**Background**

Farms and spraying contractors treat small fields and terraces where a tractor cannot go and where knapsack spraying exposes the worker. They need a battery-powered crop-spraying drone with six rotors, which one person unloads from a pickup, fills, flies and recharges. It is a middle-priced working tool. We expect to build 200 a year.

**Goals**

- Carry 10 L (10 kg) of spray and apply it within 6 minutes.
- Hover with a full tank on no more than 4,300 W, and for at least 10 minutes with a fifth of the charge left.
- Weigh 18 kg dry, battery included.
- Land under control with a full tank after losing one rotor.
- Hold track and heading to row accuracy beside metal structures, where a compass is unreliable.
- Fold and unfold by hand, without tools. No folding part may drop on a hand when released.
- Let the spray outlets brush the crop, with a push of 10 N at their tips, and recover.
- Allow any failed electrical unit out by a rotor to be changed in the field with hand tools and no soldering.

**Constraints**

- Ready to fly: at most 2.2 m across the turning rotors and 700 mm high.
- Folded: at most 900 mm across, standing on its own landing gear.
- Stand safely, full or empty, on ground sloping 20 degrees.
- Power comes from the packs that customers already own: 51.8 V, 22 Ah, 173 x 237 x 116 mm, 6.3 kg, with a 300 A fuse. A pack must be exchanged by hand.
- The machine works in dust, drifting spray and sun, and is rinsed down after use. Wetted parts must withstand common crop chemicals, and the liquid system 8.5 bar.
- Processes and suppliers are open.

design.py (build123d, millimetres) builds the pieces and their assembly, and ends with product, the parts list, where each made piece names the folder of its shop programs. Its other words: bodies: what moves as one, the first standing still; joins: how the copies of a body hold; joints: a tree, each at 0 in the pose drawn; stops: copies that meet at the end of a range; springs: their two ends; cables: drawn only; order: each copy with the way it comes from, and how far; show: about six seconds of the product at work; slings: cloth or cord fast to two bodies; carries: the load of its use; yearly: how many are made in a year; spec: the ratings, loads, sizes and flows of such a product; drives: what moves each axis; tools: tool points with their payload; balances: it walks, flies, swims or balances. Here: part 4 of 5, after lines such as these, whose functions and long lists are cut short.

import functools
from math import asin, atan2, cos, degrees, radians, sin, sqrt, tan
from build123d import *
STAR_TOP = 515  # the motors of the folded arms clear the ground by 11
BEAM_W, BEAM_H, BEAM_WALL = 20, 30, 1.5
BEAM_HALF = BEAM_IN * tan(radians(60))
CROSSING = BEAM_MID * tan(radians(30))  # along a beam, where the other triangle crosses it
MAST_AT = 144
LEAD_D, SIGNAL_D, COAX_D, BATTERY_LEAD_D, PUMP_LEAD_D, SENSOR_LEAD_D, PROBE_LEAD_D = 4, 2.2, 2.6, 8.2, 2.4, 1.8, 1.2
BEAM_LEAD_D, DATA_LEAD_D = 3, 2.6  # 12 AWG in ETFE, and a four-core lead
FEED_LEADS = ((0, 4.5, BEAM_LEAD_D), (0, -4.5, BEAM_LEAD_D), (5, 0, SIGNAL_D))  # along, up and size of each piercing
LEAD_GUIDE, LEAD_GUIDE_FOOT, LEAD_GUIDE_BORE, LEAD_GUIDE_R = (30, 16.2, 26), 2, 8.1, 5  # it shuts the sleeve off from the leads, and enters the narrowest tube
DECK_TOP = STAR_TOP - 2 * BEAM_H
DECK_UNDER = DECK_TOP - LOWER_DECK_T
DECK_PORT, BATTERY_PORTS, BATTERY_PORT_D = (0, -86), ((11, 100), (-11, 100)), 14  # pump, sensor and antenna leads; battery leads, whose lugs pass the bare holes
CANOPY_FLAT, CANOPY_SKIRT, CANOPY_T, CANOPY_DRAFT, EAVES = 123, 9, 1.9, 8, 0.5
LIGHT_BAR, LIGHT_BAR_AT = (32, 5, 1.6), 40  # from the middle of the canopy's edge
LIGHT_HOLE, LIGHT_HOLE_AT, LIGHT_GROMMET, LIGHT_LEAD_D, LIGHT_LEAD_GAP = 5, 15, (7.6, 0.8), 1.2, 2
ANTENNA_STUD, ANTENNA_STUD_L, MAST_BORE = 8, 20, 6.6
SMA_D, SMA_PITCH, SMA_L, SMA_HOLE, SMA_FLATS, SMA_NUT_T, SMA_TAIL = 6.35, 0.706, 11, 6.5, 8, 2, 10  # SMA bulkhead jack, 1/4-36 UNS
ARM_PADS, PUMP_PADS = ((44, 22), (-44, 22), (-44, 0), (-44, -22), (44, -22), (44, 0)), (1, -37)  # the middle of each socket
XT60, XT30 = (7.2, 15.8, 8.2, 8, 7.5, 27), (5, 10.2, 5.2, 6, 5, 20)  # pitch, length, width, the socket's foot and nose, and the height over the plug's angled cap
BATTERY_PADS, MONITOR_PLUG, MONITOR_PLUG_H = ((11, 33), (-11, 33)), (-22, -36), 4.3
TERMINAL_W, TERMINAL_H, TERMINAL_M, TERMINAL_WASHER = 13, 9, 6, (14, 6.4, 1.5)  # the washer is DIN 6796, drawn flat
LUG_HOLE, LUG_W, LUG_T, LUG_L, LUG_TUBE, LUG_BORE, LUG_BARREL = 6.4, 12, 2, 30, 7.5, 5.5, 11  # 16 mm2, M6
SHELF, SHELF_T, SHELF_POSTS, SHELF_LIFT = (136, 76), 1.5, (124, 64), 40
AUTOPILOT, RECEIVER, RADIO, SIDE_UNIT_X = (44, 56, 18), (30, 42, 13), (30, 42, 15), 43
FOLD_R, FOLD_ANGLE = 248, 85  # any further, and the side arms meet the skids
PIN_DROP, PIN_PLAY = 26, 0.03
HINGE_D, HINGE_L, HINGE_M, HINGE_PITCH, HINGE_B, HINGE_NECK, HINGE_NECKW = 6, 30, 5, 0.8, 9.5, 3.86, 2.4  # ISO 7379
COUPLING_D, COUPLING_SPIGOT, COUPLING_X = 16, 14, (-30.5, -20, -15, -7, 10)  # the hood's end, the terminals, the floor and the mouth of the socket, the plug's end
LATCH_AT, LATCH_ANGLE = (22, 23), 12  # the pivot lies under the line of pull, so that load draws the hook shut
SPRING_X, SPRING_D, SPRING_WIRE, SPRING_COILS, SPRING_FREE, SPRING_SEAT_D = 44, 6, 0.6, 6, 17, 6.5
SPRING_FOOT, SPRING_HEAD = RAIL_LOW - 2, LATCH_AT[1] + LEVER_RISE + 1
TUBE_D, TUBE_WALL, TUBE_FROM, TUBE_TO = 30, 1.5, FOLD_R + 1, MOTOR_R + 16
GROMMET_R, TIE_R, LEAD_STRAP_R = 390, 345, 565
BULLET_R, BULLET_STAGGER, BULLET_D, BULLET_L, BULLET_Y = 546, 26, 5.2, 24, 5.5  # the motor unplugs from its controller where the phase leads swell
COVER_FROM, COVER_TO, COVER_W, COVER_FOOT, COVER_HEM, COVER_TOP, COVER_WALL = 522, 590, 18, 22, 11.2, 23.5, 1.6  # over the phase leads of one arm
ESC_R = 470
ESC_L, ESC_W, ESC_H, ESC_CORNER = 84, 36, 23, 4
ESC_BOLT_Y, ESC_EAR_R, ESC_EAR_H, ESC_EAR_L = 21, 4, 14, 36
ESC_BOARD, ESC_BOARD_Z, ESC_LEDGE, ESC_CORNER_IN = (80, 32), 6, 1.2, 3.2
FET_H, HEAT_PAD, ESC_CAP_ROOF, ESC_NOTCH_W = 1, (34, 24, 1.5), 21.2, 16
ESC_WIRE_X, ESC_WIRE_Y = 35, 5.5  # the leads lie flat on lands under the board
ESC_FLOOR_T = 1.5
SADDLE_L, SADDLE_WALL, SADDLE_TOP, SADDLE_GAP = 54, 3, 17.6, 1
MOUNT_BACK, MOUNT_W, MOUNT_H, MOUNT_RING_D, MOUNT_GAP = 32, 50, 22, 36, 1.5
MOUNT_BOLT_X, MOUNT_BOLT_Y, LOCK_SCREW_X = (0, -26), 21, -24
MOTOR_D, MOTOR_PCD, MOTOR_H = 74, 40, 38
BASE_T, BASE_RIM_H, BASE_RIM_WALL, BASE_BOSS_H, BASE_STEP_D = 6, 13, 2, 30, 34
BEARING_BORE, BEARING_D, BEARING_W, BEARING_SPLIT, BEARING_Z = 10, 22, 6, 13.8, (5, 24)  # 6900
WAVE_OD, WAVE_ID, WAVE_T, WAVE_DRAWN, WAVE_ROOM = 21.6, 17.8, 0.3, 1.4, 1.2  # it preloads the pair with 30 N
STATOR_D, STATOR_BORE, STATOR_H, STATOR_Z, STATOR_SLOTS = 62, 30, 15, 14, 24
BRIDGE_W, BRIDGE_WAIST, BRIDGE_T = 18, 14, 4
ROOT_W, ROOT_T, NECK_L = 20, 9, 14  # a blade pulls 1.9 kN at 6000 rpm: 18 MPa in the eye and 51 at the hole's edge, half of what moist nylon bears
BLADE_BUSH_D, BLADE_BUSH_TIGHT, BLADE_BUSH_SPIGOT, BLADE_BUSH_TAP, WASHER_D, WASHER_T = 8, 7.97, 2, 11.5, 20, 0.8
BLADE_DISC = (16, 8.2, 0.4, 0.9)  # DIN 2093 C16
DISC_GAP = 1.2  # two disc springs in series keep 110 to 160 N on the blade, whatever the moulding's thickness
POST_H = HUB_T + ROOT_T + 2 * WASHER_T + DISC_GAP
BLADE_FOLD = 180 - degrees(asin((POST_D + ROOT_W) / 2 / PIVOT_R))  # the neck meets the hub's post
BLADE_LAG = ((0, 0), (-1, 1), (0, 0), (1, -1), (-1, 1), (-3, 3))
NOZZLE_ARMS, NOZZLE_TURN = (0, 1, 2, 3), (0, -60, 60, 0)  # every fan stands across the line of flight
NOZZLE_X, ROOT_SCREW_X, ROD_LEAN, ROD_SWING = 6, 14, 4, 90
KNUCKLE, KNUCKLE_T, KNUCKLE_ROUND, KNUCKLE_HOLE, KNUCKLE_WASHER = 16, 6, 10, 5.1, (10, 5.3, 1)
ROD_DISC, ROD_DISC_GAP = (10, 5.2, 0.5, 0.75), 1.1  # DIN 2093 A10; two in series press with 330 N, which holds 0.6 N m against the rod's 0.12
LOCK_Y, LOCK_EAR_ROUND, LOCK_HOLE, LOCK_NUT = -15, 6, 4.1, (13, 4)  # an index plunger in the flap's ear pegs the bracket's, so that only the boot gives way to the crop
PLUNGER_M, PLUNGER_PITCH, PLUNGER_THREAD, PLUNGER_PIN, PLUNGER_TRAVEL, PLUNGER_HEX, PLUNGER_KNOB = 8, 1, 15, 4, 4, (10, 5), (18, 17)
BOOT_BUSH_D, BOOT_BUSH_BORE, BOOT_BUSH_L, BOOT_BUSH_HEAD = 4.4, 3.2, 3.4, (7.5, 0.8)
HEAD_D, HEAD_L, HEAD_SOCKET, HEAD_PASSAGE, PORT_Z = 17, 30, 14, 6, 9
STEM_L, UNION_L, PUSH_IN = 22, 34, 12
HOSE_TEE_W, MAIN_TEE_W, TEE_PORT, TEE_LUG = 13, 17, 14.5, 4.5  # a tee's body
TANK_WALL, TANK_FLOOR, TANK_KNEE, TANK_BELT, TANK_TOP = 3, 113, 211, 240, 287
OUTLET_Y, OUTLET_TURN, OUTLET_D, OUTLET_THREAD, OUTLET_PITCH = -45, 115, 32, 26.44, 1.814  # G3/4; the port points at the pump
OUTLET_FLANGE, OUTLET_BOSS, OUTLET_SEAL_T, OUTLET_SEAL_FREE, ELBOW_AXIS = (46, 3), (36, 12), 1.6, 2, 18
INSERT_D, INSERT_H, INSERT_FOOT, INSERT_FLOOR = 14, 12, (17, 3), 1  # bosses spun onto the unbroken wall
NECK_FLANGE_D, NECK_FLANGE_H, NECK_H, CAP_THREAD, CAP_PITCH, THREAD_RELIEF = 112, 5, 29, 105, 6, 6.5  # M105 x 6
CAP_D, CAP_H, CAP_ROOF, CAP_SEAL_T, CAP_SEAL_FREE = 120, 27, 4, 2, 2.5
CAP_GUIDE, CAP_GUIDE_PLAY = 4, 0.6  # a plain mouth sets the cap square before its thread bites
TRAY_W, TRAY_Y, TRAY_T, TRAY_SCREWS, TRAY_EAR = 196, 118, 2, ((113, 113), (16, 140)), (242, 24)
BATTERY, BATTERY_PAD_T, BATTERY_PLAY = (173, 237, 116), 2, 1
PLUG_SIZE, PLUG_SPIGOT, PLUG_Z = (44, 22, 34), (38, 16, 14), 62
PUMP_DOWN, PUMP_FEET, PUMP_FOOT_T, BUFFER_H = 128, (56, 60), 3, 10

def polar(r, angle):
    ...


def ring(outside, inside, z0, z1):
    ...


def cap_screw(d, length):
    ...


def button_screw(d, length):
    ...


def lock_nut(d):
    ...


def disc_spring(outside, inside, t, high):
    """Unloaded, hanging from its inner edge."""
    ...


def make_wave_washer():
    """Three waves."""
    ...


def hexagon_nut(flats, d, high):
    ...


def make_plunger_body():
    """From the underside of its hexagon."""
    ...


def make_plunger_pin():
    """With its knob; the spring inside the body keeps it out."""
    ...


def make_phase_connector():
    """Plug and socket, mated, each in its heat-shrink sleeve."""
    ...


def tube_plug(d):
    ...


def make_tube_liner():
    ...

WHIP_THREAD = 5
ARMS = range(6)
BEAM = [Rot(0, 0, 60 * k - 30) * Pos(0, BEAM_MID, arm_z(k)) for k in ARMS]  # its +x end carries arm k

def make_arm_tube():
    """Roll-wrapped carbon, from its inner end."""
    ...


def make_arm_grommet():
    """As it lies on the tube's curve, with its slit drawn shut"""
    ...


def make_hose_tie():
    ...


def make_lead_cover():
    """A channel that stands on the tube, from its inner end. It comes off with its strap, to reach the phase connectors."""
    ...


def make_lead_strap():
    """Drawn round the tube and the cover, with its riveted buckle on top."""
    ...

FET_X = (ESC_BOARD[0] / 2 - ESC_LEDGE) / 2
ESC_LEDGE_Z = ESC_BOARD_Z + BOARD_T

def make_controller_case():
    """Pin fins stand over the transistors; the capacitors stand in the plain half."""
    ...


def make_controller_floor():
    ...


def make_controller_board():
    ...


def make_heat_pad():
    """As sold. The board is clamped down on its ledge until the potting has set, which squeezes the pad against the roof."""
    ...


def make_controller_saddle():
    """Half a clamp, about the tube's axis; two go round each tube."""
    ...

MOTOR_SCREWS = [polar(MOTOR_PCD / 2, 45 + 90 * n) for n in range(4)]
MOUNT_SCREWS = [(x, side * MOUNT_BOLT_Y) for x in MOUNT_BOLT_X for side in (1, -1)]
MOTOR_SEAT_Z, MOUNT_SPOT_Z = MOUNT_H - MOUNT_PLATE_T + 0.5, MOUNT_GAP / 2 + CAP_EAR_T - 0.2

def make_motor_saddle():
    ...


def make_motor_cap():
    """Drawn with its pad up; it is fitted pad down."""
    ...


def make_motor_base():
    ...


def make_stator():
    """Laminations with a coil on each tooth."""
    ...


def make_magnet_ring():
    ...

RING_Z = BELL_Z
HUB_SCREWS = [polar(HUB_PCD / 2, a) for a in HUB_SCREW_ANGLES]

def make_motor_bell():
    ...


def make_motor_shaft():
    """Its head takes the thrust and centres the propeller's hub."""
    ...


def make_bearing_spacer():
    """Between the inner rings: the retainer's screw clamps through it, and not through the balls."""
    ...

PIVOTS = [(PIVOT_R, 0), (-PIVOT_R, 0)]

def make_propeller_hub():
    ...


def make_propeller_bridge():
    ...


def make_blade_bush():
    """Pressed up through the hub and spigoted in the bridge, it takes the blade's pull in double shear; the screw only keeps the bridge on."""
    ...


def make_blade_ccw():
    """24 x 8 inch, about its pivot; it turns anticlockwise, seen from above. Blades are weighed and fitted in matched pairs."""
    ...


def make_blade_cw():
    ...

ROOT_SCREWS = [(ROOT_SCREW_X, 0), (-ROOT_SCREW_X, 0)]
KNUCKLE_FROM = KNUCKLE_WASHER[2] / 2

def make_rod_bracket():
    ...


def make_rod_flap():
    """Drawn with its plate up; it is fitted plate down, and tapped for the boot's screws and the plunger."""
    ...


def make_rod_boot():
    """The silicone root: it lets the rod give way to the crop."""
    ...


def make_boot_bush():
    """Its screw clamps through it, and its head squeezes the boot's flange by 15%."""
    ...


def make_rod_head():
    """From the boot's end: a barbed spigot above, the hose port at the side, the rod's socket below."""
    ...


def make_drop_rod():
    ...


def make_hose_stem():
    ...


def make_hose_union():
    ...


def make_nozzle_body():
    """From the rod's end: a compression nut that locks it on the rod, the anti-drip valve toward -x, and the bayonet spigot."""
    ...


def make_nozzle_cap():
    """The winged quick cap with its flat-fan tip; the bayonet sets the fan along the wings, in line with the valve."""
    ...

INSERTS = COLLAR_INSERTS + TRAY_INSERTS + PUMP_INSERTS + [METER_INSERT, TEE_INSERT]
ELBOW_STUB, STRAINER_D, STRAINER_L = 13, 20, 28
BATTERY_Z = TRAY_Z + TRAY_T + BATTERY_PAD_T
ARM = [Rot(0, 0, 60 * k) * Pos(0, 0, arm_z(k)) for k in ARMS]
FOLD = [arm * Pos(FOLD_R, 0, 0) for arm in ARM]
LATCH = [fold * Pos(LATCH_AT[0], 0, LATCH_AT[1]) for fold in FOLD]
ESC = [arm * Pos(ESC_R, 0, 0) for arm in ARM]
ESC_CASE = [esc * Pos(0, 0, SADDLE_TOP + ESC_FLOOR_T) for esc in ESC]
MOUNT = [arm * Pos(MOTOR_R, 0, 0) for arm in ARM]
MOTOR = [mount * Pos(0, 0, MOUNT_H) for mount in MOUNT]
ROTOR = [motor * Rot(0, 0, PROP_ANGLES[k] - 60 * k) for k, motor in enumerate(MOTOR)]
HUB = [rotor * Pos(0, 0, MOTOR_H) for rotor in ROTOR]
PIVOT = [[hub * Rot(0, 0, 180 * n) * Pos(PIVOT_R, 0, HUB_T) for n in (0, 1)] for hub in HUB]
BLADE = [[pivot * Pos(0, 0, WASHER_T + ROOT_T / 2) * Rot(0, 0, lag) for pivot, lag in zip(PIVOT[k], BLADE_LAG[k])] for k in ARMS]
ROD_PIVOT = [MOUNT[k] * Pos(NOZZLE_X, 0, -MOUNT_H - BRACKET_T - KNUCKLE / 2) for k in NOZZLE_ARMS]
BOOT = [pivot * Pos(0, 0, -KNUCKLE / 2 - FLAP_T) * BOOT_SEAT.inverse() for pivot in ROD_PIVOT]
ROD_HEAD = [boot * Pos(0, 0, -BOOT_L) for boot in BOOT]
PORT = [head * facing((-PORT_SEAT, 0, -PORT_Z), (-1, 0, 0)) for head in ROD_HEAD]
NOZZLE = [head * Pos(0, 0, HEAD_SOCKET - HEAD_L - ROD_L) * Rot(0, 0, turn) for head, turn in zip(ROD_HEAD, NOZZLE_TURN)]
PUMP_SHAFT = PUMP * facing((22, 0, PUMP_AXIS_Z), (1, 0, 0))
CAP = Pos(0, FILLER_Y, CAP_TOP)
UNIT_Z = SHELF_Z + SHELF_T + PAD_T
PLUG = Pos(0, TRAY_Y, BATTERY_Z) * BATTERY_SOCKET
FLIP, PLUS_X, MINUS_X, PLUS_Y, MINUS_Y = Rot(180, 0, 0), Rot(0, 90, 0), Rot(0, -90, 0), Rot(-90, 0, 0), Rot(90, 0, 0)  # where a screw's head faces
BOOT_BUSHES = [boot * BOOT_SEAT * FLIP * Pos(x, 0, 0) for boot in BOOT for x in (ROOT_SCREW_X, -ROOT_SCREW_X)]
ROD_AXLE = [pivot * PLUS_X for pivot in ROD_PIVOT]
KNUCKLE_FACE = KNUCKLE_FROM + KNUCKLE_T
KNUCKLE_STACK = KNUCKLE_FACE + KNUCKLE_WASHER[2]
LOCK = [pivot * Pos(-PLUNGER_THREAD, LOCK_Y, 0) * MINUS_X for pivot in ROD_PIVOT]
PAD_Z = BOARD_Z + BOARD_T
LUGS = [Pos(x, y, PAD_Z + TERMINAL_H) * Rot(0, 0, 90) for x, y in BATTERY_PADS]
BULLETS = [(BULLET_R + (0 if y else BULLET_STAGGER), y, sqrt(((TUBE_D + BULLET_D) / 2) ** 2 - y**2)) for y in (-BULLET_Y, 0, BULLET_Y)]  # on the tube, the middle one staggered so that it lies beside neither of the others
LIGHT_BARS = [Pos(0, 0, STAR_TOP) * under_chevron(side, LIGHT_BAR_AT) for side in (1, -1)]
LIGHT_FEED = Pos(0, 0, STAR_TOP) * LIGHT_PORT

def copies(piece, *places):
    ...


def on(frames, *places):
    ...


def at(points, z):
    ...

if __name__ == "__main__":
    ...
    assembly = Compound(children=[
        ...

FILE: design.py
        *copies(make_arm_tube(), *on(ARM, Pos(TUBE_FROM, 0, 0))),  # Arm tube
        *copies(make_tube_liner(), *on(ARM, Pos(TUBE_FROM, 0, 0) * MINUS_X)),  # Tube liner
        *copies(tube_plug(TUBE_D), *on(ARM, Pos(TUBE_TO, 0, 0) * PLUS_X)),  # Arm plug
        *copies(make_arm_grommet(), *on(ARM, Pos(GROMMET_R, 0, 0))),  # Arm grommet
        *copies(make_phase_connector(), *on(ARM, *[Pos(*at) * PLUS_X for at in BULLETS])),  # Phase connector
        *copies(make_hose_tie(), *on([ARM[k] for k in NOZZLE_ARMS], Pos(TIE_R, 0, 0))),  # Hose tie
        ARM[5] * Pos(COVER_FROM, 0, 0) * make_lead_cover(),  # Lead cover-1
        ARM[5] * Pos(LEAD_STRAP_R, 0, 0) * make_lead_strap(),  # Lead strap-1
        *copies(make_controller_saddle(), *on(ESC, Location(), FLIP)),  # Controller saddle
        *copies(make_controller_floor(), *on(ESC, Pos(0, 0, SADDLE_TOP))),  # Controller floor
        *copies(make_controller_case(), *ESC_CASE),  # Controller case
        *copies(make_controller_board(), *on(ESC_CASE, Pos(0, 0, ESC_BOARD_Z))),  # Controller board
        *copies(make_heat_pad(), *on(ESC_CASE, Pos(FET_X, 0, ESC_LEDGE_Z + FET_H))),  # Heat pad
        *copies(cap_screw(3, 60), *on(ESC_CASE, *at([(0, ESC_BOLT_Y), (0, -ESC_BOLT_Y)], ESC_EAR_H))),  # Controller bolt
        *copies(lock_nut(3), *on(on(ESC, FLIP), *at([(0, -ESC_BOLT_Y), (0, ESC_BOLT_Y)], SADDLE_TOP))),  # Controller nut
        *copies(make_motor_saddle(), *MOUNT),  # Motor saddle
        *copies(make_motor_cap(), *on(MOUNT, FLIP)),  # Motor cap
        *copies(cap_screw(4, 14), *on(on(MOUNT, FLIP), *at(MOUNT_SCREWS, MOUNT_SPOT_Z))),  # Mount screw
        *copies(button_screw(3, 10), *on(MOUNT, Pos(LOCK_SCREW_X, 0, -MOUNT_H) * FLIP)),  # Lock screw
        *copies(button_screw(4, 10), *on(on(MOUNT, *at(MOTOR_SCREWS, MOTOR_SEAT_Z)), FLIP)),  # Motor screw
        *copies(make_motor_base(), *MOTOR),  # Motor base
        *copies(make_stator(), *on(MOTOR, Pos(0, 0, STATOR_Z))),  # Stator
        *copies(ring(BEARING_D, BEARING_SPLIT + 0.2, 0, BEARING_W), *on(MOTOR, *[Pos(0, 0, z) for z in BEARING_Z])),  # Bearing outer ring
        *copies(ring(BEARING_SPLIT, BEARING_BORE, 0, BEARING_W), *on(MOTOR, *[Pos(0, 0, z) for z in BEARING_Z])),  # Bearing inner ring
        *copies(make_wave_washer(), *on(MOTOR, Pos(0, 0, BEARING_Z[1] - WAVE_ROOM))),  # Wave washer
        *copies(make_bearing_spacer(), *on(ROTOR, Pos(0, 0, BEARING_Z[0] + BEARING_W))),  # Bearing spacer
        *copies(make_motor_bell(), *ROTOR),  # Motor bell
        *copies(make_magnet_ring(), *on(ROTOR, Pos(0, 0, RING_Z))),  # Magnet ring
        *copies(make_motor_shaft(), *ROTOR),  # Motor shaft
        *copies(ring(12, 4.3, 0, 1), *on(ROTOR, Pos(0, 0, BEARING_Z[0] - 1))),  # Retainer washer
        *copies(button_screw(4, 10), *on(ROTOR, Pos(0, 0, BEARING_Z[0] - 1) * FLIP)),  # Retainer screw
        *copies(make_propeller_hub(), *HUB),  # Propeller hub
        *copies(cap_screw(3, 25), *on(HUB, *at(HUB_SCREWS, POST_H))),  # Hub screw
        *copies(make_blade_bush(), *sum(PIVOT, [])),  # Blade bush
        *copies(ring(WASHER_D, BLADE_BUSH_D + 0.2, 0, WASHER_T), *on(sum(PIVOT, []), Location(), Pos(0, 0, WASHER_T + ROOT_T))),  # Blade washer
        *copies(disc_spring(*BLADE_DISC), *on(on(sum(PIVOT, []), Pos(0, 0, 2 * WASHER_T + ROOT_T + DISC_GAP / 2)), Location(), FLIP)),  # Disc spring
        *copies(make_blade_ccw(), *sum(BLADE[::2], [])),  # Blade CCW
        *copies(make_blade_cw(), *sum(BLADE[1::2], [])),  # Blade CW
        *copies(make_propeller_bridge(), *on(HUB, Pos(0, 0, POST_H))),  # Propeller bridge
        *copies(button_screw(4, 12), *on(HUB, *at(PIVOTS, POST_H + BRIDGE_T))),  # Pivot screw
        *copies(make_rod_bracket(), *ROD_PIVOT),  # Rod bracket
        *copies(button_screw(3, 10), *on(on(ROD_PIVOT, *at(ROOT_SCREWS, KNUCKLE / 2)), FLIP)),  # Bracket screw
        *copies(make_rod_flap(), *on(ROD_PIVOT, Rot(0, 180, 0))),  # Rod flap
        *copies(ring(*KNUCKLE_WASHER[:2], 0, KNUCKLE_WASHER[2]), *on(ROD_AXLE, Pos(0, 0, -KNUCKLE_FROM))),  # Friction washer
        *copies(ring(*KNUCKLE_WASHER[:2], 0, KNUCKLE_WASHER[2]), *on(ROD_AXLE, Pos(0, 0, KNUCKLE_FACE), Pos(0, 0, -KNUCKLE_STACK))),  # Rod washer
        *copies(disc_spring(*ROD_DISC), *on(on(on(ROD_AXLE, Pos(0, 0, KNUCKLE_STACK + ROD_DISC_GAP / 2)), FLIP, Location()), Pos(0, 0, ROD_DISC[3]))),  # Rod spring
        *copies(cap_screw(5, 25), *on(ROD_AXLE, Pos(0, 0, KNUCKLE_STACK + ROD_DISC_GAP))),  # Rod bolt
        *copies(lock_nut(5), *on(ROD_AXLE, Pos(0, 0, -KNUCKLE_STACK) * FLIP)),  # Rod nut
        *copies(make_plunger_body(), *LOCK),  # Plunger body
        *copies(make_plunger_pin(), *LOCK),  # Plunger pin
        *copies(hexagon_nut(LOCK_NUT[0], PLUNGER_M, LOCK_NUT[1]), *on(LOCK, Pos(0, 0, KNUCKLE_FACE - PLUNGER_THREAD))),  # Plunger nut
        *copies(make_rod_boot(), *BOOT),  # Rod boot
        *copies(make_boot_bush(), *BOOT_BUSHES),  # Boot bush
        *copies(button_screw(3, 10), *on(BOOT_BUSHES, Pos(0, 0, BOOT_BUSH_L + BOOT_BUSH_HEAD[1]))),  # Boot screw
        *copies(make_rod_head(), *ROD_HEAD),  # Rod head
        *copies(make_hose_stem(), *PORT),  # Hose stem
        *copies(make_hose_union(), *on(PORT, Pos(0, 0, STEM_L - PUSH_IN + UNION_L / 2))),  # Hose union
        *copies(make_drop_rod(), *on(ROD_HEAD, Pos(0, 0, HEAD_SOCKET - HEAD_L))),  # Drop rod
        *copies(make_nozzle_body(), *NOZZLE),  # Nozzle body
        *copies(make_nozzle_cap(), *NOZZLE),  # Nozzle cap
    ])

# ---- Product


def of(piece, k=0, each=1):
    """The names of the copies of a piece that belong to arm, leg or nozzle k."""
    return [f"{piece}-{k * each + n + 1}" for n in range(each)]


def one(piece, k=0):
    return of(piece, k)[0]


def point(place, x=0, y=0, z=0):
    return [round(v, 3) for v in (place * Pos(x, y, z)).position]


def way(place, x=0, y=0, z=0):
    return [round(v, 6) for v in (place * Pos(x, y, z)).position - place.position]


def made(folder, material, finish, **more):
    return {"folder": folder, "material": material, "finish": finish, **more}


def bought(name, material, finish, grams, **more):
    return {"bought": name, "material": material, "finish": finish, "grams": grams, **more}


def thread(male, d, pitch, z0, z1):
    return {"male": male, "d": d, "pitch": pitch, "from": [0, 0, z0], "to": [0, 0, z1]}


ALU, SHEET, NYLON, BLACK, PLASTIC = "aluminium 6061-T6", "aluminium 5052-H32", "PA6-GF30", "black anodised", "black plastic"
MOTOR_SET = "frameless outrunner motor set 6215, 24 slots, 28 magnets N42SH, 150 KV, 58.8 V, 25 A in through-flowing air, 50 A peak"
PUMP_UNIT = "brushless motor with diaphragm pump head and driver, 58.8 V, 60 W, 5.8 L/min, 8.5 bar, 10 mm push-in ports"
DOWEL = "hardened dowel pin 4 m6 x 20, stainless C1, ISO 8734"
NOZZLE_UNIT = "anti-drip spray nozzle, 14 mm compression inlet, quick cap and flat-fan tip 110-015"
OUTLET_UNIT = "swivel elbow G3/4 with finger strainer, 10 mm push-in"
BLIND_GROMMET = "blind rubber grommet for a 20 mm hole"
PLUNGER_UNIT = "index plunger M8x1, pin 4, travel 4, no rest position"

pieces = {
    "Star beam": made("star_beam", ALU, BLACK),
    "Crush sleeve": made("crush_sleeve", ALU, "aluminium"),
    "Lead guide": made("lead_guide", "ASA", PLASTIC),
    "Point block": made("point_block", ALU, BLACK),
    "Well wall": made("well_wall", ALU, BLACK),
    "Lower deck": made("lower_deck", SHEET, BLACK),
    "Upper deck": made("upper_deck", SHEET, BLACK),
    "Shelf": made("shelf", SHEET, BLACK),
    "Power board": made("power_board", "FR4", "green"),
    "Board liner": made("board_liner", "PET", "white plastic"),
    "Avionics pad": made("avionics_pad", "foam", "dark grey foam"),
    "Canopy": made("canopy", "ASA", "#66635f plastic"),
    "Canopy gasket": made("canopy_gasket", "foam", "black foam"),
    "Chevron": made("chevron", "PETG", "#e4e4dc plastic"),
    "Short mast": made("short_mast", "ASA", PLASTIC),
    "Tall mast": made("tall_mast", "ASA", PLASTIC),
    "Leg socket": made("leg_socket", ALU, BLACK),
    "Leg": made("leg", ALU, BLACK),
    "Skid tee": made("skid_tee", ALU, BLACK),
    "Skid": made("skid", ALU, BLACK),
    "Tank collar": made("tank_collar", ALU, BLACK),
    "Tank": made("tank", "HDPE", "#eceeea plastic"),  # a UV-stabilised grade
    "Filler neck": made("filler_neck", "HDPE", PLASTIC, threads=[thread(True, CAP_THREAD, CAP_PITCH, NECK_H, NECK_FLANGE_H + THREAD_RELIEF)]),
    "Tank cap": made("tank_cap", "PP", "#2a2927 plastic", threads=[thread(False, CAP_THREAD, CAP_PITCH, CAP_GUIDE - CAP_H, -CAP_ROOF - THREAD_RELIEF)]),
    "Cap seal": made("cap_seal", "rubber EPDM", "black rubber"),
    "Vent button": made("vent_button", "acetal (POM)", "#2a2927 plastic"),
    "Cap tether": made("cap_tether", "rubber EPDM", "black rubber"),
    "Battery tray": made("battery_tray", SHEET, BLACK),
    "Battery pad": made("battery_pad", "foam", "black foam"),
    "Arm socket": made("arm_socket", ALU, BLACK),
    "Thrust plate": made("thrust_plate", "stainless steel 304", "stainless steel"),
    "Hinge sleeve": made("hinge_sleeve", "stainless steel 303", "stainless steel"),
    "Latch lever": made("latch_lever", ALU, BLACK),
    "Latch spring": made("latch_spring", "stainless spring steel 301", "stainless steel"),
    "Controller saddle": made("controller_saddle", NYLON, PLASTIC),
    "Controller floor": made("controller_floor", SHEET, BLACK),
    "Controller case": made("controller_case", ALU, BLACK),
    "Controller board": made("controller_board", "FR4", "green"),
    "Motor saddle": made("motor_saddle", ALU, BLACK),
    "Motor cap": made("motor_cap", ALU, BLACK),
    "Motor base": made("motor_base", ALU, BLACK),
    "Motor bell": made("motor_bell", ALU, BLACK),
    "Motor shaft": made("motor_shaft", "stainless steel 420", "stainless steel"),
    "Bearing spacer": made("bearing_spacer", ALU, "aluminium"),
    "Propeller hub": made("propeller_hub", ALU, BLACK),
    "Propeller bridge": made("propeller_bridge", ALU, BLACK),
    "Blade bush": made("blade_bush", "stainless steel 303", "stainless steel"),
    "Blade CCW": made("blade_ccw", NYLON, "#3c3e42 plastic"),
    "Blade CW": made("blade_cw", NYLON, "#3c3e42 plastic"),
    "Lead cover": made("lead_cover", "ASA", PLASTIC),
    "Rod bracket": made("rod_bracket", ALU, BLACK),
    "Rod flap": made("rod_flap", ALU, BLACK),
    "Rod boot": made("rod_boot", "silicone", "black rubber"),
    "Boot bush": made("boot_bush", "stainless steel 303", "stainless steel"),
    "Rod head": made("rod_head", ALU, BLACK),
    "Drop rod": made("drop_rod", ALU, BLACK),
    "Arm tube": bought("roll-wrapped carbon fibre tube 30 x 27, cut and drilled to order", "carbon fibre", "#2e3033 plastic", 88),
    "Stator": bought(MOTOR_SET, "electrical steel and copper", "copper", 215),
    "Magnet ring": bought(MOTOR_SET, "steel and neodymium magnets", "zinc steel", 96),
    "Pump body": bought(PUMP_UNIT, "filled nylon and aluminium", PLASTIC, 245),
    "Pump rotor": bought(PUMP_UNIT, "steel", "blackened steel", 65),
    "Nozzle body": bought(NOZZLE_UNIT, "polypropylene", PLASTIC, 26),
    "Nozzle cap": bought(NOZZLE_UNIT, "acetal", "#f2cf12 plastic", 6),
    "Battery": bought("hard-cased lithium polymer battery 14S, 51.8 V, 22 Ah, 25 C, with protection board, 300 A fuse and thermistor", "lithium polymer cells", "#1c1c1e plastic", 6300),
    "Battery plug": bought("anti-spark battery plug, two poles, keyed and latched, 300 A", "nylon", PLASTIC, 75),
    "Lead socket": bought("sealed push-pull socket, keyed, two 60 A poles and three signal pins, for an 18 mm bore", "nylon", PLASTIC, 9),
    "Lead plug": bought("sealed push-pull cable plug, keyed, two 60 A poles and three signal pins", "nylon", PLASTIC, 9),
    "Board socket": bought("XT60 socket, upright, for a circuit board, 60 A", "nylon", "yellow plastic", 3.5),
    "Board plug": bought("XT60 cable plug with angled cap, 60 A", "nylon", "yellow plastic", 4.5),
    "Pump socket": bought("XT30 socket, upright, for a circuit board, 30 A", "nylon", "yellow plastic", 0.9),
    "Pump plug": bought("XT30 cable plug with angled cap, 30 A", "nylon", "yellow plastic", 1.3),
    "Battery terminal": bought("solder-in board terminal M6, 13 x 13, sixteen pins, 200 A, 350 A peak", "brass", "tin", 12, threads=[thread(False, TERMINAL_M, 1, TERMINAL_H, 0)]),
    "Battery lug": bought("bare ring terminal 16 mm2, M6", "copper", "tin", 6),
    "Terminal washer": bought("conical spring washer DIN 6796 M6, 14 x 6.4 x 1.5", "stainless steel 301", "stainless steel", 1.4),
    "Phase connector": bought("4 mm bullet connector, plug and socket in heat-shrink sleeves, 60 A", "brass", "black rubber", 2.6),
    "Plunger body": bought(PLUNGER_UNIT, "stainless steel 303", "stainless steel", 6, threads=[thread(True, PLUNGER_M, PLUNGER_PITCH, -1, -PLUNGER_THREAD)]),
    "Plunger pin": bought(PLUNGER_UNIT, "stainless steel 303 and nylon", PLASTIC, 6),
    "Flight controller": bought("crop-spraying flight controller with inertial unit, barometer and battery monitor inputs, 12 V, 5 W", "aluminium", "#34363a paint", 90),
    "RTK receiver": bought("two-antenna RTK receiver, 12 V, 2 W", "aluminium", "#34363a paint", 35),
    "Radio": bought("2.4 GHz control and telemetry radio with two antenna ports, 12 V, 2 W", "ABS", PLASTIC, 25),
    "Whip antenna": bought("2.4 GHz dipole whip antenna 10 x 108 with SMA plug", "TPU", PLASTIC, 8, threads=[thread(False, SMA_D, SMA_PITCH, 0, -WHIP_THREAD)]),
    "Whip socket": bought("sealed SMA bulkhead jack on its coaxial lead", "brass", "brass", 4, threads=[thread(True, SMA_D, SMA_PITCH, 0, -SMA_L)]),
    "Whip nut": bought("SMA bulkhead nut 1/4-36", "brass", "brass", 0.4, threads=[thread(False, SMA_D, SMA_PITCH, 0, SMA_NUT_T)]),
    "Antenna": bought("helical GNSS antenna 27 x 59 on a hollow M8 stud, with lead and straight MMCX plug", "ABS", PLASTIC, 22, threads=[thread(True, ANTENNA_STUD, -1.25, 0, -ANTENNA_STUD_L)]),
    "Light bar": bought("LED light bar 12 V, 0.5 W, self-adhesive", "FR4", "white plastic", 1),
    "Vent valve": bought("duckbill vent valve for a 6 mm bore", "silicone", "red rubber", 0.3),
    "Level probe": bought("capacitive liquid level probe, 5 V, push-in", "polypropylene", "white plastic", 14),
    "Flow meter": bought("turbine flow meter, 0.3 to 6 L/min, 5 V, 10 mm push-in ports", "acetal", PLASTIC, 30),
    "Filler screen": bought("filler strainer basket 88 x 60", "polypropylene", "grey plastic", 22),
    "Outlet flange": bought("spin-weld tank flange G3/4", "HDPE", "#eceeea plastic", 9, threads=[thread(False, OUTLET_THREAD, OUTLET_PITCH, OUTLET_BOSS[1], -TANK_WALL)]),
    "Outlet elbow": bought(OUTLET_UNIT, "acetal", PLASTIC, 24, threads=[thread(True, OUTLET_THREAD, OUTLET_PITCH, 0, -ELBOW_STUB)]),
    "Outlet filter": bought(OUTLET_UNIT, "acetal", "grey plastic", 3),
    "Outlet seal": bought("flat sealing washer G3/4", "rubber EPDM", "black rubber", 1),
    "Main tee": bought("push-in reducing tee, 10 mm branch, 6 mm run, 10 bar", "acetal", PLASTIC, 12),
    "Hose tee": bought("push-in tee, 6 mm hose, 10 bar", "acetal", PLASTIC, 7),
    "Hose union": bought("push-in straight union, 6 mm hose, 10 bar", "acetal", PLASTIC, 4),
    "Hose stem": bought("stem adaptor M5 with its sealing ring, 6 mm", "stainless steel 316", "stainless steel", 4, threads=[thread(True, 5, 0.8, 0, -4)]),
    "Tank insert": bought("spin-weld boss 17 x 12 with moulded-in stainless M4 nut", "HDPE", "#eceeea plastic", 3.2, threads=[thread(False, 4, 0.7, INSERT_H, INSERT_FLOOR)]),
    "Pump buffer": bought("bonded rubber mount 10 x 10 with two M4 studs", "steel and rubber", "black rubber", 3.7, threads=[thread(True, 4, 0.7, 0, -10), thread(True, 4, 0.7, BUFFER_H, BUFFER_H + 10)]),
    "Shelf post": bought("hexagon standoff M3 x 40, female-female, 5.5 across flats, brass", "brass", "brass", 8.16, threads=[thread(False, 3, 0.5, 0, 8), thread(False, 3, 0.5, SHELF_LIFT, SHELF_LIFT - 8)]),
    "Hinge pin": bought("shoulder screw 6 x 30, M5, ISO 7379, 12.9", "alloy steel 12.9", "blackened steel", 10.4, threads=[thread(True, HINGE_M, HINGE_PITCH, -HINGE_NECKW, -HINGE_B)]),
    "Hinge spring": bought("disc spring DIN 2093 A, 16 x 8.2 x 0.9, 1000 N", "stainless steel 301", "stainless steel", 1.05, flexible=True),
    "Fold washer": bought("fibre friction washer 6.2 x 15 x 1", "phenolic laminate", "dark grey plastic", 0.2),
    "Beam pin": bought("slotted spring pin ISO 8752 5 x 12, stainless", "stainless spring steel 301", "stainless steel", 1.1),
    "Wave washer": bought("wave spring washer for a 22 mm bearing, 21.6 x 17.8 x 0.3, 30 N", "spring steel", "blackened steel", 0.28, flexible=True),
    "Rod spring": bought("disc spring DIN 2093 A, 10 x 5.2 x 0.5, 329 N", "stainless steel 301", "stainless steel", 0.22, flexible=True),
    "Catch pin": bought(DOWEL, "hardened stainless steel", "stainless steel", 2),
    "Latch pin": bought(DOWEL, "hardened stainless steel", "stainless steel", 2),
    "Hinge bush": bought("plain bush 6 x 8 x 12, bronze", "phosphor bronze", "bronze", 2.3),
    "Blade washer": bought("PTFE thrust washer 8.2 x 20 x 0.8", "PTFE", "dark grey plastic", 0.45),
    "Retainer washer": bought("large or penny washer ISO7093 M4, 12 x 1, zinc steel", "steel", "zinc steel", 0.8),
    "Heat pad": bought("soft thermal gap pad 34 x 24 x 1.5", "silicone", "light blue rubber", 3),
    "Arm grommet": bought("slit oval rubber grommet for a 34 x 18 hole in a tube", "rubber EPDM", "black rubber", 1.2, flexible=True),
    "Beam grommet": bought(BLIND_GROMMET + " in a 1.5 mm panel, pierced for three leads", "rubber EPDM", "black rubber", 2.1, flexible=True),
    "Light grommet": bought("sealing rubber grommet for a 5 mm hole in a 2 mm panel, pierced for two leads", "rubber EPDM", "black rubber", 0.1, flexible=True),
    "Probe grommet": bought("barbed top-hat rubber grommet for a 12 mm hole, 12 x 8, 3 mm panel", "rubber EPDM", "black rubber", 0.9, flexible=True),
    "Deck grommet": bought(BLIND_GROMMET + " in a 2.5 mm panel, pierced for seven leads", "rubber EPDM", "black rubber", 2.3, flexible=True),
    "Battery grommet": bought("sealing rubber grommet for an 8.2 mm cable and a 14 mm hole in a 2.5 mm panel", "rubber EPDM", "black rubber", 1.1, flexible=True),

    "Arm plug": bought("tube end plug for a 30 x 1.5 tube", "polyethylene", PLASTIC, 3),
    "Skid plug": bought("tube end plug for a 20 x 1.5 tube", "polyethylene", PLASTIC, 1.5),
    "Hose tie": bought("nylon cable tie 3.6 wide, drawn closed", "nylon", PLASTIC, 0.7, flexible=True),
    "Tee tie": bought("nylon cable tie 3.6 x 140, drawn closed", "nylon", PLASTIC, 0.6, flexible=True),
    "Lead tie": bought("nylon cable tie 3.6 x 100, drawn closed", "nylon", PLASTIC, 0.5, flexible=True),
    "Beam tie": bought("nylon cable tie 3.6 x 140, drawn closed", "nylon", PLASTIC, 0.6, flexible=True),
    "Tether tie": bought("nylon cable tie 2.5 x 100, drawn closed", "nylon", PLASTIC, 0.2, flexible=True),
    "Tube liner": bought("cable protection bush for a 30 x 1.5 tube", "nylon", PLASTIC, 1.9),
    "Lead strap": bought("hook-and-loop cable strap 16 x 200 with buckle", "fabric", "black fabric", 4),
    "Long strap": bought("hook-and-loop battery strap 25 x 950", "fabric", "black fabric", 27),
    "Short strap": bought("hook-and-loop battery strap 25 x 750", "fabric", "black fabric", 21),
    "Bearing outer ring": {"bought": "BEARING 6900"},
    "Bearing inner ring": {"bought": "BEARING 6900"},
    "Board standoff": {"bought": "STANDOFF M3x8"},
    "Rim standoff": {"bought": "STANDOFF M3x8"},
    "Rim washer": {"bought": "NYLON M3", "finish": PLASTIC},  # seals the screw's hole
    "Friction washer": {"bought": "NYLON M5", "finish": PLASTIC},
    "Disc spring": bought("disc spring DIN 2093 C, 16 x 8.2 x 0.4, 154 N", "stainless steel 301", "stainless steel", 0.47, flexible=True),
}
for size, names in {
    "TAPPING 2.9x6.5": ("Wall screw",),
    "ISO4762 M3x25": ("Hub screw",),
    "ISO4762 M3x60": ("Controller bolt",),
    "ISO4762 M4x8": ("Beam screw",),
    "ISO4762 M4x12": ("Tank screw", "Meter screw", "Tee screw"),
    "ISO4762 M4x14": ("Mount screw",),
    "ISO4762 M4x16": ("Collar bolt",),
    "ISO4762 M4x20": ("Clamp bolt",),
    "ISO4762 M4x35": ("Mast bolt",),
    "ISO4762 M5x16": ("Leg socket screw",),
    "ISO4762 M5x25": ("Rod bolt",),
    "ISO4762 M5x75": ("Crossing bolt",),
    "ISO4762 M6x10": ("Terminal screw",),
    "ISO4035 M8x1": ("Plunger nut",),
    "ISO7089 M5": ("Rod washer",),
    "ISO7380 M3x5": ("Tube screw",),
    "ISO7380 M3x8": ("Board screw", "Rim screw", "Shelf screw"),
    "ISO7380 M3x10": ("Lock screw", "Bracket screw", "Boot screw"),
    "ISO7380 M4x10": ("Motor screw", "Retainer screw", "Tray screw"),
    "ISO7380 M4x12": ("Pivot screw",),
    "ISO7380 M4x35": ("Gear bolt",),
    "ISO10511 M3": ("Controller nut",),
    "ISO10511 M4": ("Clamp nut", "Gear nut", "Collar nut", "Mast nut", "Pump nut"),
    "ISO7040 M5": ("Hinge nut", "Crossing nut", "Rod nut"),
}.items():
    pieces.update({name: {"bought": size, "finish": "stainless steel"} for name in names})

ARM_SET = {
    "Hinge bush": 1, "Fold washer": 2, "Arm socket": 1, "Clamp bolt": 1, "Clamp nut": 1, "Tube screw": 2, "Latch pin": 1, "Latch spring": 1, "Arm tube": 1, "Tube liner": 1, "Arm plug": 1, "Arm grommet": 1,
    "Controller saddle": 2, "Controller floor": 1, "Controller case": 1, "Controller board": 1, "Heat pad": 1, "Controller bolt": 2, "Controller nut": 2, "Phase connector": 3,
    "Motor saddle": 1, "Motor cap": 1, "Mount screw": 4, "Lock screw": 1, "Motor screw": 4, "Motor base": 1, "Stator": 1, "Bearing outer ring": 2, "Wave washer": 1,
}
ROTOR_SET = {"Bearing inner ring": 2, "Bearing spacer": 1, "Motor bell": 1, "Magnet ring": 1, "Motor shaft": 1, "Retainer washer": 1, "Retainer screw": 1, "Propeller hub": 1, "Hub screw": 4, "Blade bush": 2, "Blade washer": 4, "Disc spring": 4, "Propeller bridge": 1, "Pivot screw": 2}
BRACKET_SET = {"Hose tie": 1, "Rod bracket": 1, "Bracket screw": 2, "Friction washer": 1, "Rod washer": 2, "Rod spring": 2, "Rod bolt": 1, "Rod nut": 1}
ROD_SET = {"Rod flap": 1, "Plunger body": 1, "Plunger nut": 1, "Rod boot": 1, "Boot bush": 2, "Boot screw": 2, "Rod head": 1, "Hose stem": 1, "Hose union": 1, "Drop rod": 1, "Nozzle body": 1, "Nozzle cap": 1}
members = lambda pieces_each, k: [name for piece, each in pieces_each.items() for name in of(piece, k, each)]
blades = lambda k: of("Blade CW" if k % 2 else "Blade CCW", k // 2, 2)
beam_ends = lambda piece, k: of(piece, 2 * k, 2) + of(piece, 2 * ((k + 2) % 6) + 1, 2)  # beam k runs from point k to point k + 2
UP, DOWN = [0, 0, 1], [0, 0, -1]

bodies = {"frame": [], "cap": ["Tank cap-1", "Cap seal-1", "Vent button-1", "Vent valve-1"], "pump rotor": ["Pump rotor-1"]}
joints = [
    {"name": "cap", "type": "screw", "on": "frame", "moves": "cap", "at": point(CAP), "axis": UP, "pitch": CAP_PITCH, "range": [0, 1320], "comes_out": True},  # the thread lets go in under three turns; the rest lifts its plain mouth off
    {"name": "pump", "type": "hinge", "on": "frame", "moves": "pump rotor", "at": point(PUMP_SHAFT), "axis": [1, 0, 0]},
]
drives = [{"joint": "pump", "by": ["Pump body-1", "Pump rotor-1"], "rated": 0.15, "peak": 0.3, "speed": 21000}]
joins = [
    *[[name, "Lower deck-1", "press"] for name in of("Board standoff", 0, 4)],
    *[[name, "Lower deck-1", "snap"] for name in ("Deck grommet-1", *of("Battery grommet", 0, 2))],
    *[[name, "Upper deck-1", "press"] for name in of("Rim standoff", 0, 6)],
    ["Board liner-1", "Lower deck-1", "glue"],  # self-adhesive
    *[[name, "Power board-1", "solder"] for name in (*of("Board socket", 0, 6), "Pump socket-1", *of("Battery terminal", 0, 2))],
    *[[one("Board plug", k), one("Board socket", k), "press"] for k in ARMS],
    ["Pump plug-1", "Pump socket-1", "press"],
    ["Light grommet-1", "Canopy-1", "snap"],
    *[[one("Beam tie", n), one("Star beam", n + 3), "tie"] for n in (0, 1)],
    *[[name, "Avionics pad-1", "glue"] for name in ("Shelf-1", "Flight controller-1", "RTK receiver-1", "Radio-1")],
    *[[name, "Canopy-1", "glue"] for name in ("Chevron-1", "Light bar-1", "Light bar-2")],
    *[[name, "Tank-1", "weld"] for name in ("Outlet flange-1", *of("Tank insert", 0, len(INSERTS)))],  # spin welds
    *[[name, one("Skid", n), "press"] for n in (0, 1) for name in of("Skid plug", n, 2)],
    *[[one("Tank collar", n), one("Leg", n), "clamp"] for n in range(4)],
    ["Canopy gasket-1", "Star beam-2", "glue"],
    ["Filler neck-1", "Tank-1", "weld"],  # a hot-plate weld on the land round its spigot
    ["Probe grommet-1", "Tank-1", "snap"],
    ["Level probe-1", "Probe grommet-1", "snap"],
    ["Cap tether-1", "Filler neck-1", "press"],
    ["Tether tie-1", "Cap tether-1", "tie"],
    ["Vent button-1", "Tank cap-1", "snap"],
    ["Vent valve-1", "Vent button-1", "press"],
    ["Cap seal-1", "Tank cap-1", "press"],  # it is sprung into the groove behind the thread
    ["Battery pad-1", "Battery tray-1", "glue"],
    ["Battery plug-1", "Battery-1", "press"],  # its latch is not drawn
    *[[strap, "Battery-1", "tie"] for strap in ("Long strap-1", "Short strap-1")],
    *[["Lead strap-1", name, "tie"] for name in ("Arm tube-6", "Lead cover-1")],
    *[[one("Tee tie", n), name, "tie"] for n in (0, 1) for name in (one("Leg", n + 1), one("Hose tee", n))],
    ["Lead tie-1", "Leg-4", "tie"],
]
stops, springs = [], []

for k in ARMS:
    n = k + 1
    arm, latch, rotor, across = f"arm {n}", f"latch {n}", f"rotor {n}", way(ARM[k], y=1)
    socket, lever, block, tube = (one(piece, k) for piece in ("Arm socket", "Latch lever", "Point block", "Arm tube"))
    bodies.update({arm: members(ARM_SET, k), latch: [lever], rotor: members(ROTOR_SET, k)})
    first = {latch: LATCH_ANGLE, **({f"lock {n}": PLUNGER_TRAVEL, f"rod {n}": ROD_SWING} if k in NOZZLE_ARMS else {})}
    joints += [
        {"name": f"fold {n}", "type": "hinge", "on": "frame", "moves": arm, "at": point(FOLD[k], z=-PIN_DROP), "axis": across, "range": [0, FOLD_ANGLE], "after": first, "holds_by": [lever, one("Catch pin", k)]},
        {"name": latch, "type": "hinge", "on": arm, "moves": latch, "at": point(LATCH[k]), "axis": across, "range": [0, LATCH_ANGLE]},
        {"name": rotor, "type": "hinge", "on": arm, "moves": rotor, "at": point(ROTOR[k]), "axis": UP},
    ]
    drives.append({"joint": rotor, "by": [one("Stator", k), one("Magnet ring", k)], "rated": 1.6, "peak": 3, "speed": 36000})  # 25 A and 47 A at 0.064 N m/A; hover with a full tank takes 1.4
    stops += [{"joint": f"fold {n}", "at": end, "between": [socket, block]} for end in (0, FOLD_ANGLE)]
    stops += [{"joint": latch, "at": end, "between": [lever, socket]} for end in (0, LATCH_ANGLE)]
    springs.append({"copy": one("Latch spring", k), "from": [arm, point(FOLD[k], SPRING_X, 0, SPRING_FOOT)], "to": [latch, point(FOLD[k], SPRING_X, 0, SPRING_HEAD)]})
    for m, (blade, lag) in enumerate(zip(blades(k), BLADE_LAG[k])):
        name, ends = f"blade {n}{'ab'[m]}", [round(-BLADE_FOLD - lag, 2), round(BLADE_FOLD - lag, 2)]
        bodies[name] = [blade]
        joints.append({"name": name, "type": "hinge", "on": rotor, "moves": name, "at": point(BLADE[k][m]), "axis": UP, "range": ends, "holds_by": [of("Blade washer", 2 * k + m, 2)[1], blade]})
        stops += [{"joint": name, "at": end, "between": [blade, one("Propeller hub", k)]} for end in ends]
    joins += [
        [one("Beam grommet", k), one("Star beam", k), "snap"],
        [one("Well wall", k), one("Star beam", k), "glue"],  # polyurethane sealant, which also fills its end gaps and beds the decks
        *[[pin, block, "press"] for pin in of("Beam pin", k, 4)],  # sold oversize; drawn as fitted
        *[[pin, one("Star beam", k), "press"] for pin in beam_ends("Beam pin", k)],
        [one("Catch pin", k), block, "press"],
        [one("Lead socket", k), block, "press"],
        [one("Lead plug", k), one("Lead socket", k), "press"],  # its latch is not drawn
        [one("Latch pin", k), socket, "press"],
        [one("Hinge bush", k), socket, "press"],  # sold oversize for an H7 hole; drawn as fitted
        *[[washer, socket, "glue"] for washer in of("Fold washer", k, 2)],
        [socket, tube, "clamp"],
        *[[one(piece, k), tube, "press"] for piece in ("Tube liner", "Arm plug")],
        [one("Arm grommet", k), tube, "snap"],
        *[[half, tube, "clamp"] for half in (*of("Controller saddle", k, 2), one("Motor saddle", k), one("Motor cap", k))],
        *[[one(piece, k), one("Controller case", k), "glue"] for piece in ("Controller board", "Heat pad")],  # potted in resin, which is not drawn
        [one("Stator", k), one("Motor base", k), "glue"],
        [one("Magnet ring", k), one("Motor bell", k), "glue"],
        [one("Motor shaft", k), one("Motor bell", k), "press"],
        [of("Bearing outer ring", k, 2)[0], one("Motor base", k), "press"],
        *[[name, one("Propeller hub", k), "press"] for name in of("Blade bush", k, 2)],
        *[[name, one("Motor shaft", k), "press"] for name in of("Bearing inner ring", k, 2)],
    ]
    if k in NOZZLE_ARMS:
        rod, lock = f"rod {n}", f"lock {n}"
        bodies[arm] += members(BRACKET_SET, k)
        bodies.update({rod: members(ROD_SET, k), lock: [one("Plunger pin", k)]})
        joints += [
            {"name": rod, "type": "hinge", "on": arm, "moves": rod, "at": point(ROD_PIVOT[k]), "axis": way(ARM[k], x=1), "range": [0, ROD_SWING], "after": {lock: PLUNGER_TRAVEL}, "holds_by": [one("Plunger pin", k), one("Rod bracket", k)]},
            {"name": lock, "type": "slide", "on": rod, "moves": lock, "at": point(LOCK[k]), "axis": way(LOCK[k], z=1), "range": [0, PLUNGER_TRAVEL]},
        ]
        stops += [{"joint": rod, "at": end, "between": [one("Rod flap", k), one("Rod bracket", k)]} for end in (0, ROD_SWING)]
        joins += [
            [one("Rod head", k), one("Rod boot", k), "snap"],
            [one("Drop rod", k), one("Rod head", k), "glue"],
            [one("Nozzle body", k), one("Drop rod", k), "press"],  # its nut closes a collet on the rod, once the fan is set; drawn closed
            [one("Hose union", k), one("Hose stem", k), "press"],  # push-in, with a grab ring and an O-ring
            [one("Hose tie", k), tube, "tie"],
        ]
bodies["arm 6"] += ["Lead cover-1", "Lead strap-1"]


def cable(d, finish, *legs):
    """legs: (body, place, points in that place's coordinates). Three more numbers after a point give the cable's way there."""
    route = [(body, Vector(point(place, *p[:3])), p[3:] and Vector(way(place, *p[3:])).normalized()) for body, place, points in legs for p in points]
    steps = [(b[1] - a[1]).normalized() for a, b in zip(route, route[1:])]
    ways = [steps[0], *[(a + b).normalized() for a, b in zip(steps, steps[1:])], steps[-1]]
    return {"d": d, "finish": finish, "through": [[body, [round(v, 2) for v in p], [round(v, 3) for v in (given or w)]] for (body, p, given), w in zip(route, ways)]}


# Rails
# - 51.8 V (58.8 V full), 83 A in hover with a full tank, 150 A rated, 283 A peak: battery with its 300 A fuse, 300 A anti-spark plug, two 16 mm2 silicone leads, lugs bolted to the power board. The plug is the isolator.
# - 51.8 V, 25 A rated, 47 A peak, fused at 60 A: an XT60 plug on the power board to each speed controller on two thin-walled 12 AWG leads; three 12 AWG phases with bullet connectors to its motor. Each controller limits its own current and temperature.
# - 51.8 V, 1.2 A, fused: an XT30 plug on the power board to the pump's own driver, with its speed signal from the flight controller.
# - 12 V, 1 A: the power board's converter to the flight controller, which feeds the RTK receiver, the radio and the light bars.
#   The same six-core lead brings it the battery's voltage and current, for the charge display, the low-battery warning and the landing.
# - 5 V: flight controller to the flow meter and the level probe.
# Data
# - Radio to flight controller, four cores: SBUS with the pilot's commands and the disarm, a serial line each way for telemetry and the base station's corrections, ground.
# - RTK receiver to flight controller, four cores: a CAN pair with position and heading in and the corrections out, the time pulse, ground.
# - Each speed controller has a three-core lead from the flight controller (throttle, telemetry, ground) and stops when that falls silent; the radio disarms them all. There is no stop button.
# An arm's leads part at one keyed plug in its point block, which the folded arm lays open. The socket's leads are pushed into the beam's open end after the crush sleeve and its guide,
# come out through the bare feed hole, and get their grommet and their plugs on the bench. Nothing is soldered in the airframe.
# The arm's plug belongs to the controller: it goes in by the tube's bare slot and down the tube, and comes out the same way.
# Behind the plug the leads run in one braided sleeve. That, and the small leads' keyed plugs, are drawn as plain cable
HERE, RED, DARK, CLEAR_HOSE = Location(), "red rubber", "black rubber", "clear"
ALONG, BACK, ACROSS, RETURN, RISE, FALL = (1, 0, 0), (-1, 0, 0), (0, 1, 0), (0, -1, 0), (0, 0, 1), (0, 0, -1)
SOCKET_Y, SOCKET_Z, LOW_SOCKET_Z = AUTOPILOT[1] / 2 - 4, UNIT_Z + AUTOPILOT[2] * 3 / 4, UNIT_Z + AUTOPILOT[2] / 4
CAP_Z = lambda pitch, length, width, foot, nose, high: PAD_Z + (foot + nose + high) / 2  # where a board plug's leads leave it
ESC_WIRE_Z = SADDLE_TOP + ESC_FLOOR_T + ESC_BOARD_Z - LEAD_D / 2
TEE_STOP, MAIN_TEE_STOP = (w / 2 + TEE_PORT - PUSH_IN for w in (HOSE_TEE_W, MAIN_TEE_W))
SKIN_Y, PAST_SLEEVE = BEAM_WALL / 2 - BEAM_W / 2, (LEAD_GUIDE_R + BEAM_W / 2 - BEAM_WALL) / 2  # across a beam: the grommet's skin, and the way past the lead guide


def through_beam(k, x, z, past_mast, at_socket):
    """From the well to the socket in the block."""
    return [
        ("frame", BEAM[k], [(x, SKIN_Y - 3, z, *ACROSS), (x, SKIN_Y, z, *ACROSS), (x + 16, PAST_SLEEVE, z, *ALONG), (CROSSING, PAST_SLEEVE, z, *ALONG), (MAST_AT, -4.5, past_mast, *ALONG), (BEAM_HALF - 10, -4.5, at_socket, *ALONG)]),
        ("frame", FOLD[k], [(COUPLING_X[1], 0, at_socket, 1, -0.2, 0)]),
    ]


def to_controller(k, start, y):
    """From the plug: loose turns in the arm's tube hold 50 mm, of which the fold draws 40; then up through the grommet, at y."""
    coil = lambda turn: Vector(FOLD_R + 24 + turn / 8.5, *polar(3.5 + 6.5 * sin(radians(turn / 5)), start + turn))
    turns = [(*coil(turn), *(coil(turn + 1) - coil(turn))) for turn in range(90, 721, 90)]
    end = ESC_WIRE_Y * (y and y / abs(y))
    return [
        ("frame", FOLD[k], [(COUPLING_X[4], *polar(3.5, start), *ALONG)]),
        (f"arm {k + 1}", ARM[k], [*turns, (GROMMET_R - (0 if y else 3), y, TUBE_D / 2 - 0.5, 0.7, 0, 1), (GROMMET_R + 22, 0.7 * end, ESC_WIRE_Z + 1, *ALONG), (ESC_R - ESC_L / 2 - 2, end, ESC_WIRE_Z, *ALONG), (ESC_R - ESC_WIRE_X, end, ESC_WIRE_Z, *ALONG)]),
    ]


cables = []
for k, (pad_x, pad_y) in enumerate(ARM_PADS):
    heading, reach = (Vector(0, pad_y).normalized(), XT60[1] / 2) if pad_y else (Vector(pad_x, 0).normalized(), XT60[2] / 2)
    for (x, z, d), side, finish in zip(FEED_LEADS, (1, -1), (RED, DARK)):
        cap = Vector(pad_x, pad_y, CAP_Z(*XT60) + 2 * side) + heading * reach
        cables.append(cable(d, finish, ("frame", HERE, [(*cap, *heading), (*(cap + heading * 14), *heading)]), *through_beam(k, x, z, 1.5 + 8 * side, 3.5 * side)))
        cables.append(cable(LEAD_D, finish, *to_controller(k, 150 + 90 * side, -2.3 * side)))
    (x, z, d), end, lane = FEED_LEADS[2], (1 if k < 3 else -1), (8, -8, -16, -8, 8, 16)[k]
    round_units = [(4.4 * lane, end * 40, SOCKET_Z - 4)] if k % 3 == 2 else []
    cables.append(cable(d, DARK, ("frame", HERE, [(lane, end * SOCKET_Y, SOCKET_Z, 0, end, 0), (lane, end * (SOCKET_Y + 6), SOCKET_Z, 0, end, 0), *round_units]), *through_beam(k, x, z, 5.5, 0)))
    cables.append(cable(d, DARK, *to_controller(k, 330, 0)))
    for phase, (x, *bullet) in zip((-1, 0, 1), BULLETS):
        y, lie = phase * ESC_WIRE_Y, TUBE_D / 2 + LEAD_D / 2 + 1.5
        cables.append(cable(LEAD_D, DARK, (f"arm {k + 1}", ARM[k], [
            (ESC_R + ESC_WIRE_X, y, ESC_WIRE_Z, *ALONG), (ESC_R + ESC_L / 2, y, ESC_WIRE_Z - 0.6, 1, 0, -0.2), (COVER_FROM, bullet[0], lie + 0.5, 1, 0, -0.3), (x - BULLET_L / 2, *bullet, *ALONG)])))
        cables.append(cable(LEAD_D, DARK,
            (f"arm {k + 1}", ARM[k], [(x + BULLET_L / 2, *bullet, *ALONG), (COVER_TO, 0.8 * y, lie - 0.5, 1, 0, 0.2)]),
            (f"arm {k + 1}", MOTOR[k], [(-MOTOR_D / 2 - 1, 0.8 * y, BASE_T + 2.6, *ALONG), (*polar(STATOR_D / 2 - 5, 180 - phase * 360 / STATOR_SLOTS), STATOR_Z - 3, 1, 0.2 * phase, 0.6)])))  # each ends in its own coil

for lug, (x, port), finish in zip(LUGS, BATTERY_PORTS, (RED, DARK)):
    r, over = PAD_Z + TERMINAL_H + LUG_TUBE / 2 - DECK_TOP, BATTERY_Z + BATTERY[2] + 6
    cables.append(cable(BATTERY_LEAD_D, finish,
        ("frame", lug, [(LUG_L - LUG_W / 2, 0, LUG_TUBE / 2, *ALONG)]),
        ("frame", HERE, [(x, port - r, DECK_TOP + r, *ACROSS), (x, port, DECK_TOP, *FALL), (x, port, DECK_UNDER, *FALL), (x, port + DECK_UNDER - over, over, *ACROSS), (x, TRAY_Y + BATTERY[1] / 2 - 8, over, *ACROSS)]),
        ("frame", PLUG, [(x, -PLUG_SIZE[1] / 2, PLUG_SIZE[2] - 10, *ACROSS)])))
cables.append(cable(3, DARK, ("frame", HERE, [(*MONITOR_PLUG, PAD_Z + MONITOR_PLUG_H, *RISE), (-19, -52, SOCKET_Z - 14, *RISE), (-16, -SOCKET_Y - 12, SOCKET_Z, *ACROSS), (-16, -SOCKET_Y, SOCKET_Z, *ACROSS)])))
for side, unit in ((-1, RECEIVER), (1, RADIO)):  # each has its supply pair and its data lead
    inner, outer, z, y = side * (SIDE_UNIT_X - 6), side * (SIDE_UNIT_X + 6), UNIT_Z + unit[2] / 2, unit[1] / 2 - 4
    for up, finish in ((1, RED), (-1, DARK)):
        cables.append(cable(1.8, finish, ("frame", HERE, [(inner, y, z + up, *ACROSS), (inner, y + 12, z + up, *ACROSS), (side * 26.5, 40, z - 1 + up, -side, 0, 0), (side * 16, SOCKET_Y + 5, LOW_SOCKET_Z + up, *RETURN), (side * 16, SOCKET_Y, LOW_SOCKET_Z + up, *RETURN)])))
    cables.append(cable(DATA_LEAD_D, DARK, ("frame", HERE, [(outer, y, z, *ACROSS), (outer, y + 12, z, *ACROSS), (side * 28.5, 50, LOW_SOCKET_Z - 2, -side, 0, 0), (side * 8, SOCKET_Y + 5, LOW_SOCKET_Z, *RETURN), (side * 8, SOCKET_Y, LOW_SOCKET_Z, *RETURN)])))
for side, finish in ((1, RED), (-1, DARK)):  # up through the canopy's grommet to one light bar, and from its other end round the chevron's point to the second
    y, end, z = side * LIGHT_LEAD_GAP / 2, LIGHT_BAR[0] / 2, LIGHT_BAR[2] / 2
    cables.append(cable(LIGHT_LEAD_D, finish,
        ("frame", HERE, [(-y, SOCKET_Y, SOCKET_Z, *ACROSS), (-y, 45, SOCKET_Z + 3), (16 - y, 88, STAR_TOP + 5)]),
        ("frame", LIGHT_FEED, [(-6, y - 3, -6.5, 1, 0.6, 0), (0, y, -CANOPY_T - 2 * LIGHT_GROMMET[1], *RISE), (0, y, 0, *RISE), (-3, y, 2.4, *BACK)]),
        ("frame", LIGHT_BARS[0], [(end, y, z, *BACK)])))
    cables.append(cable(LIGHT_LEAD_D, finish, ("frame", LIGHT_BARS[0], [(-end, y, z, *BACK)]), ("frame", LIGHT_BARS[1], [(end, y, z, *BACK)])))
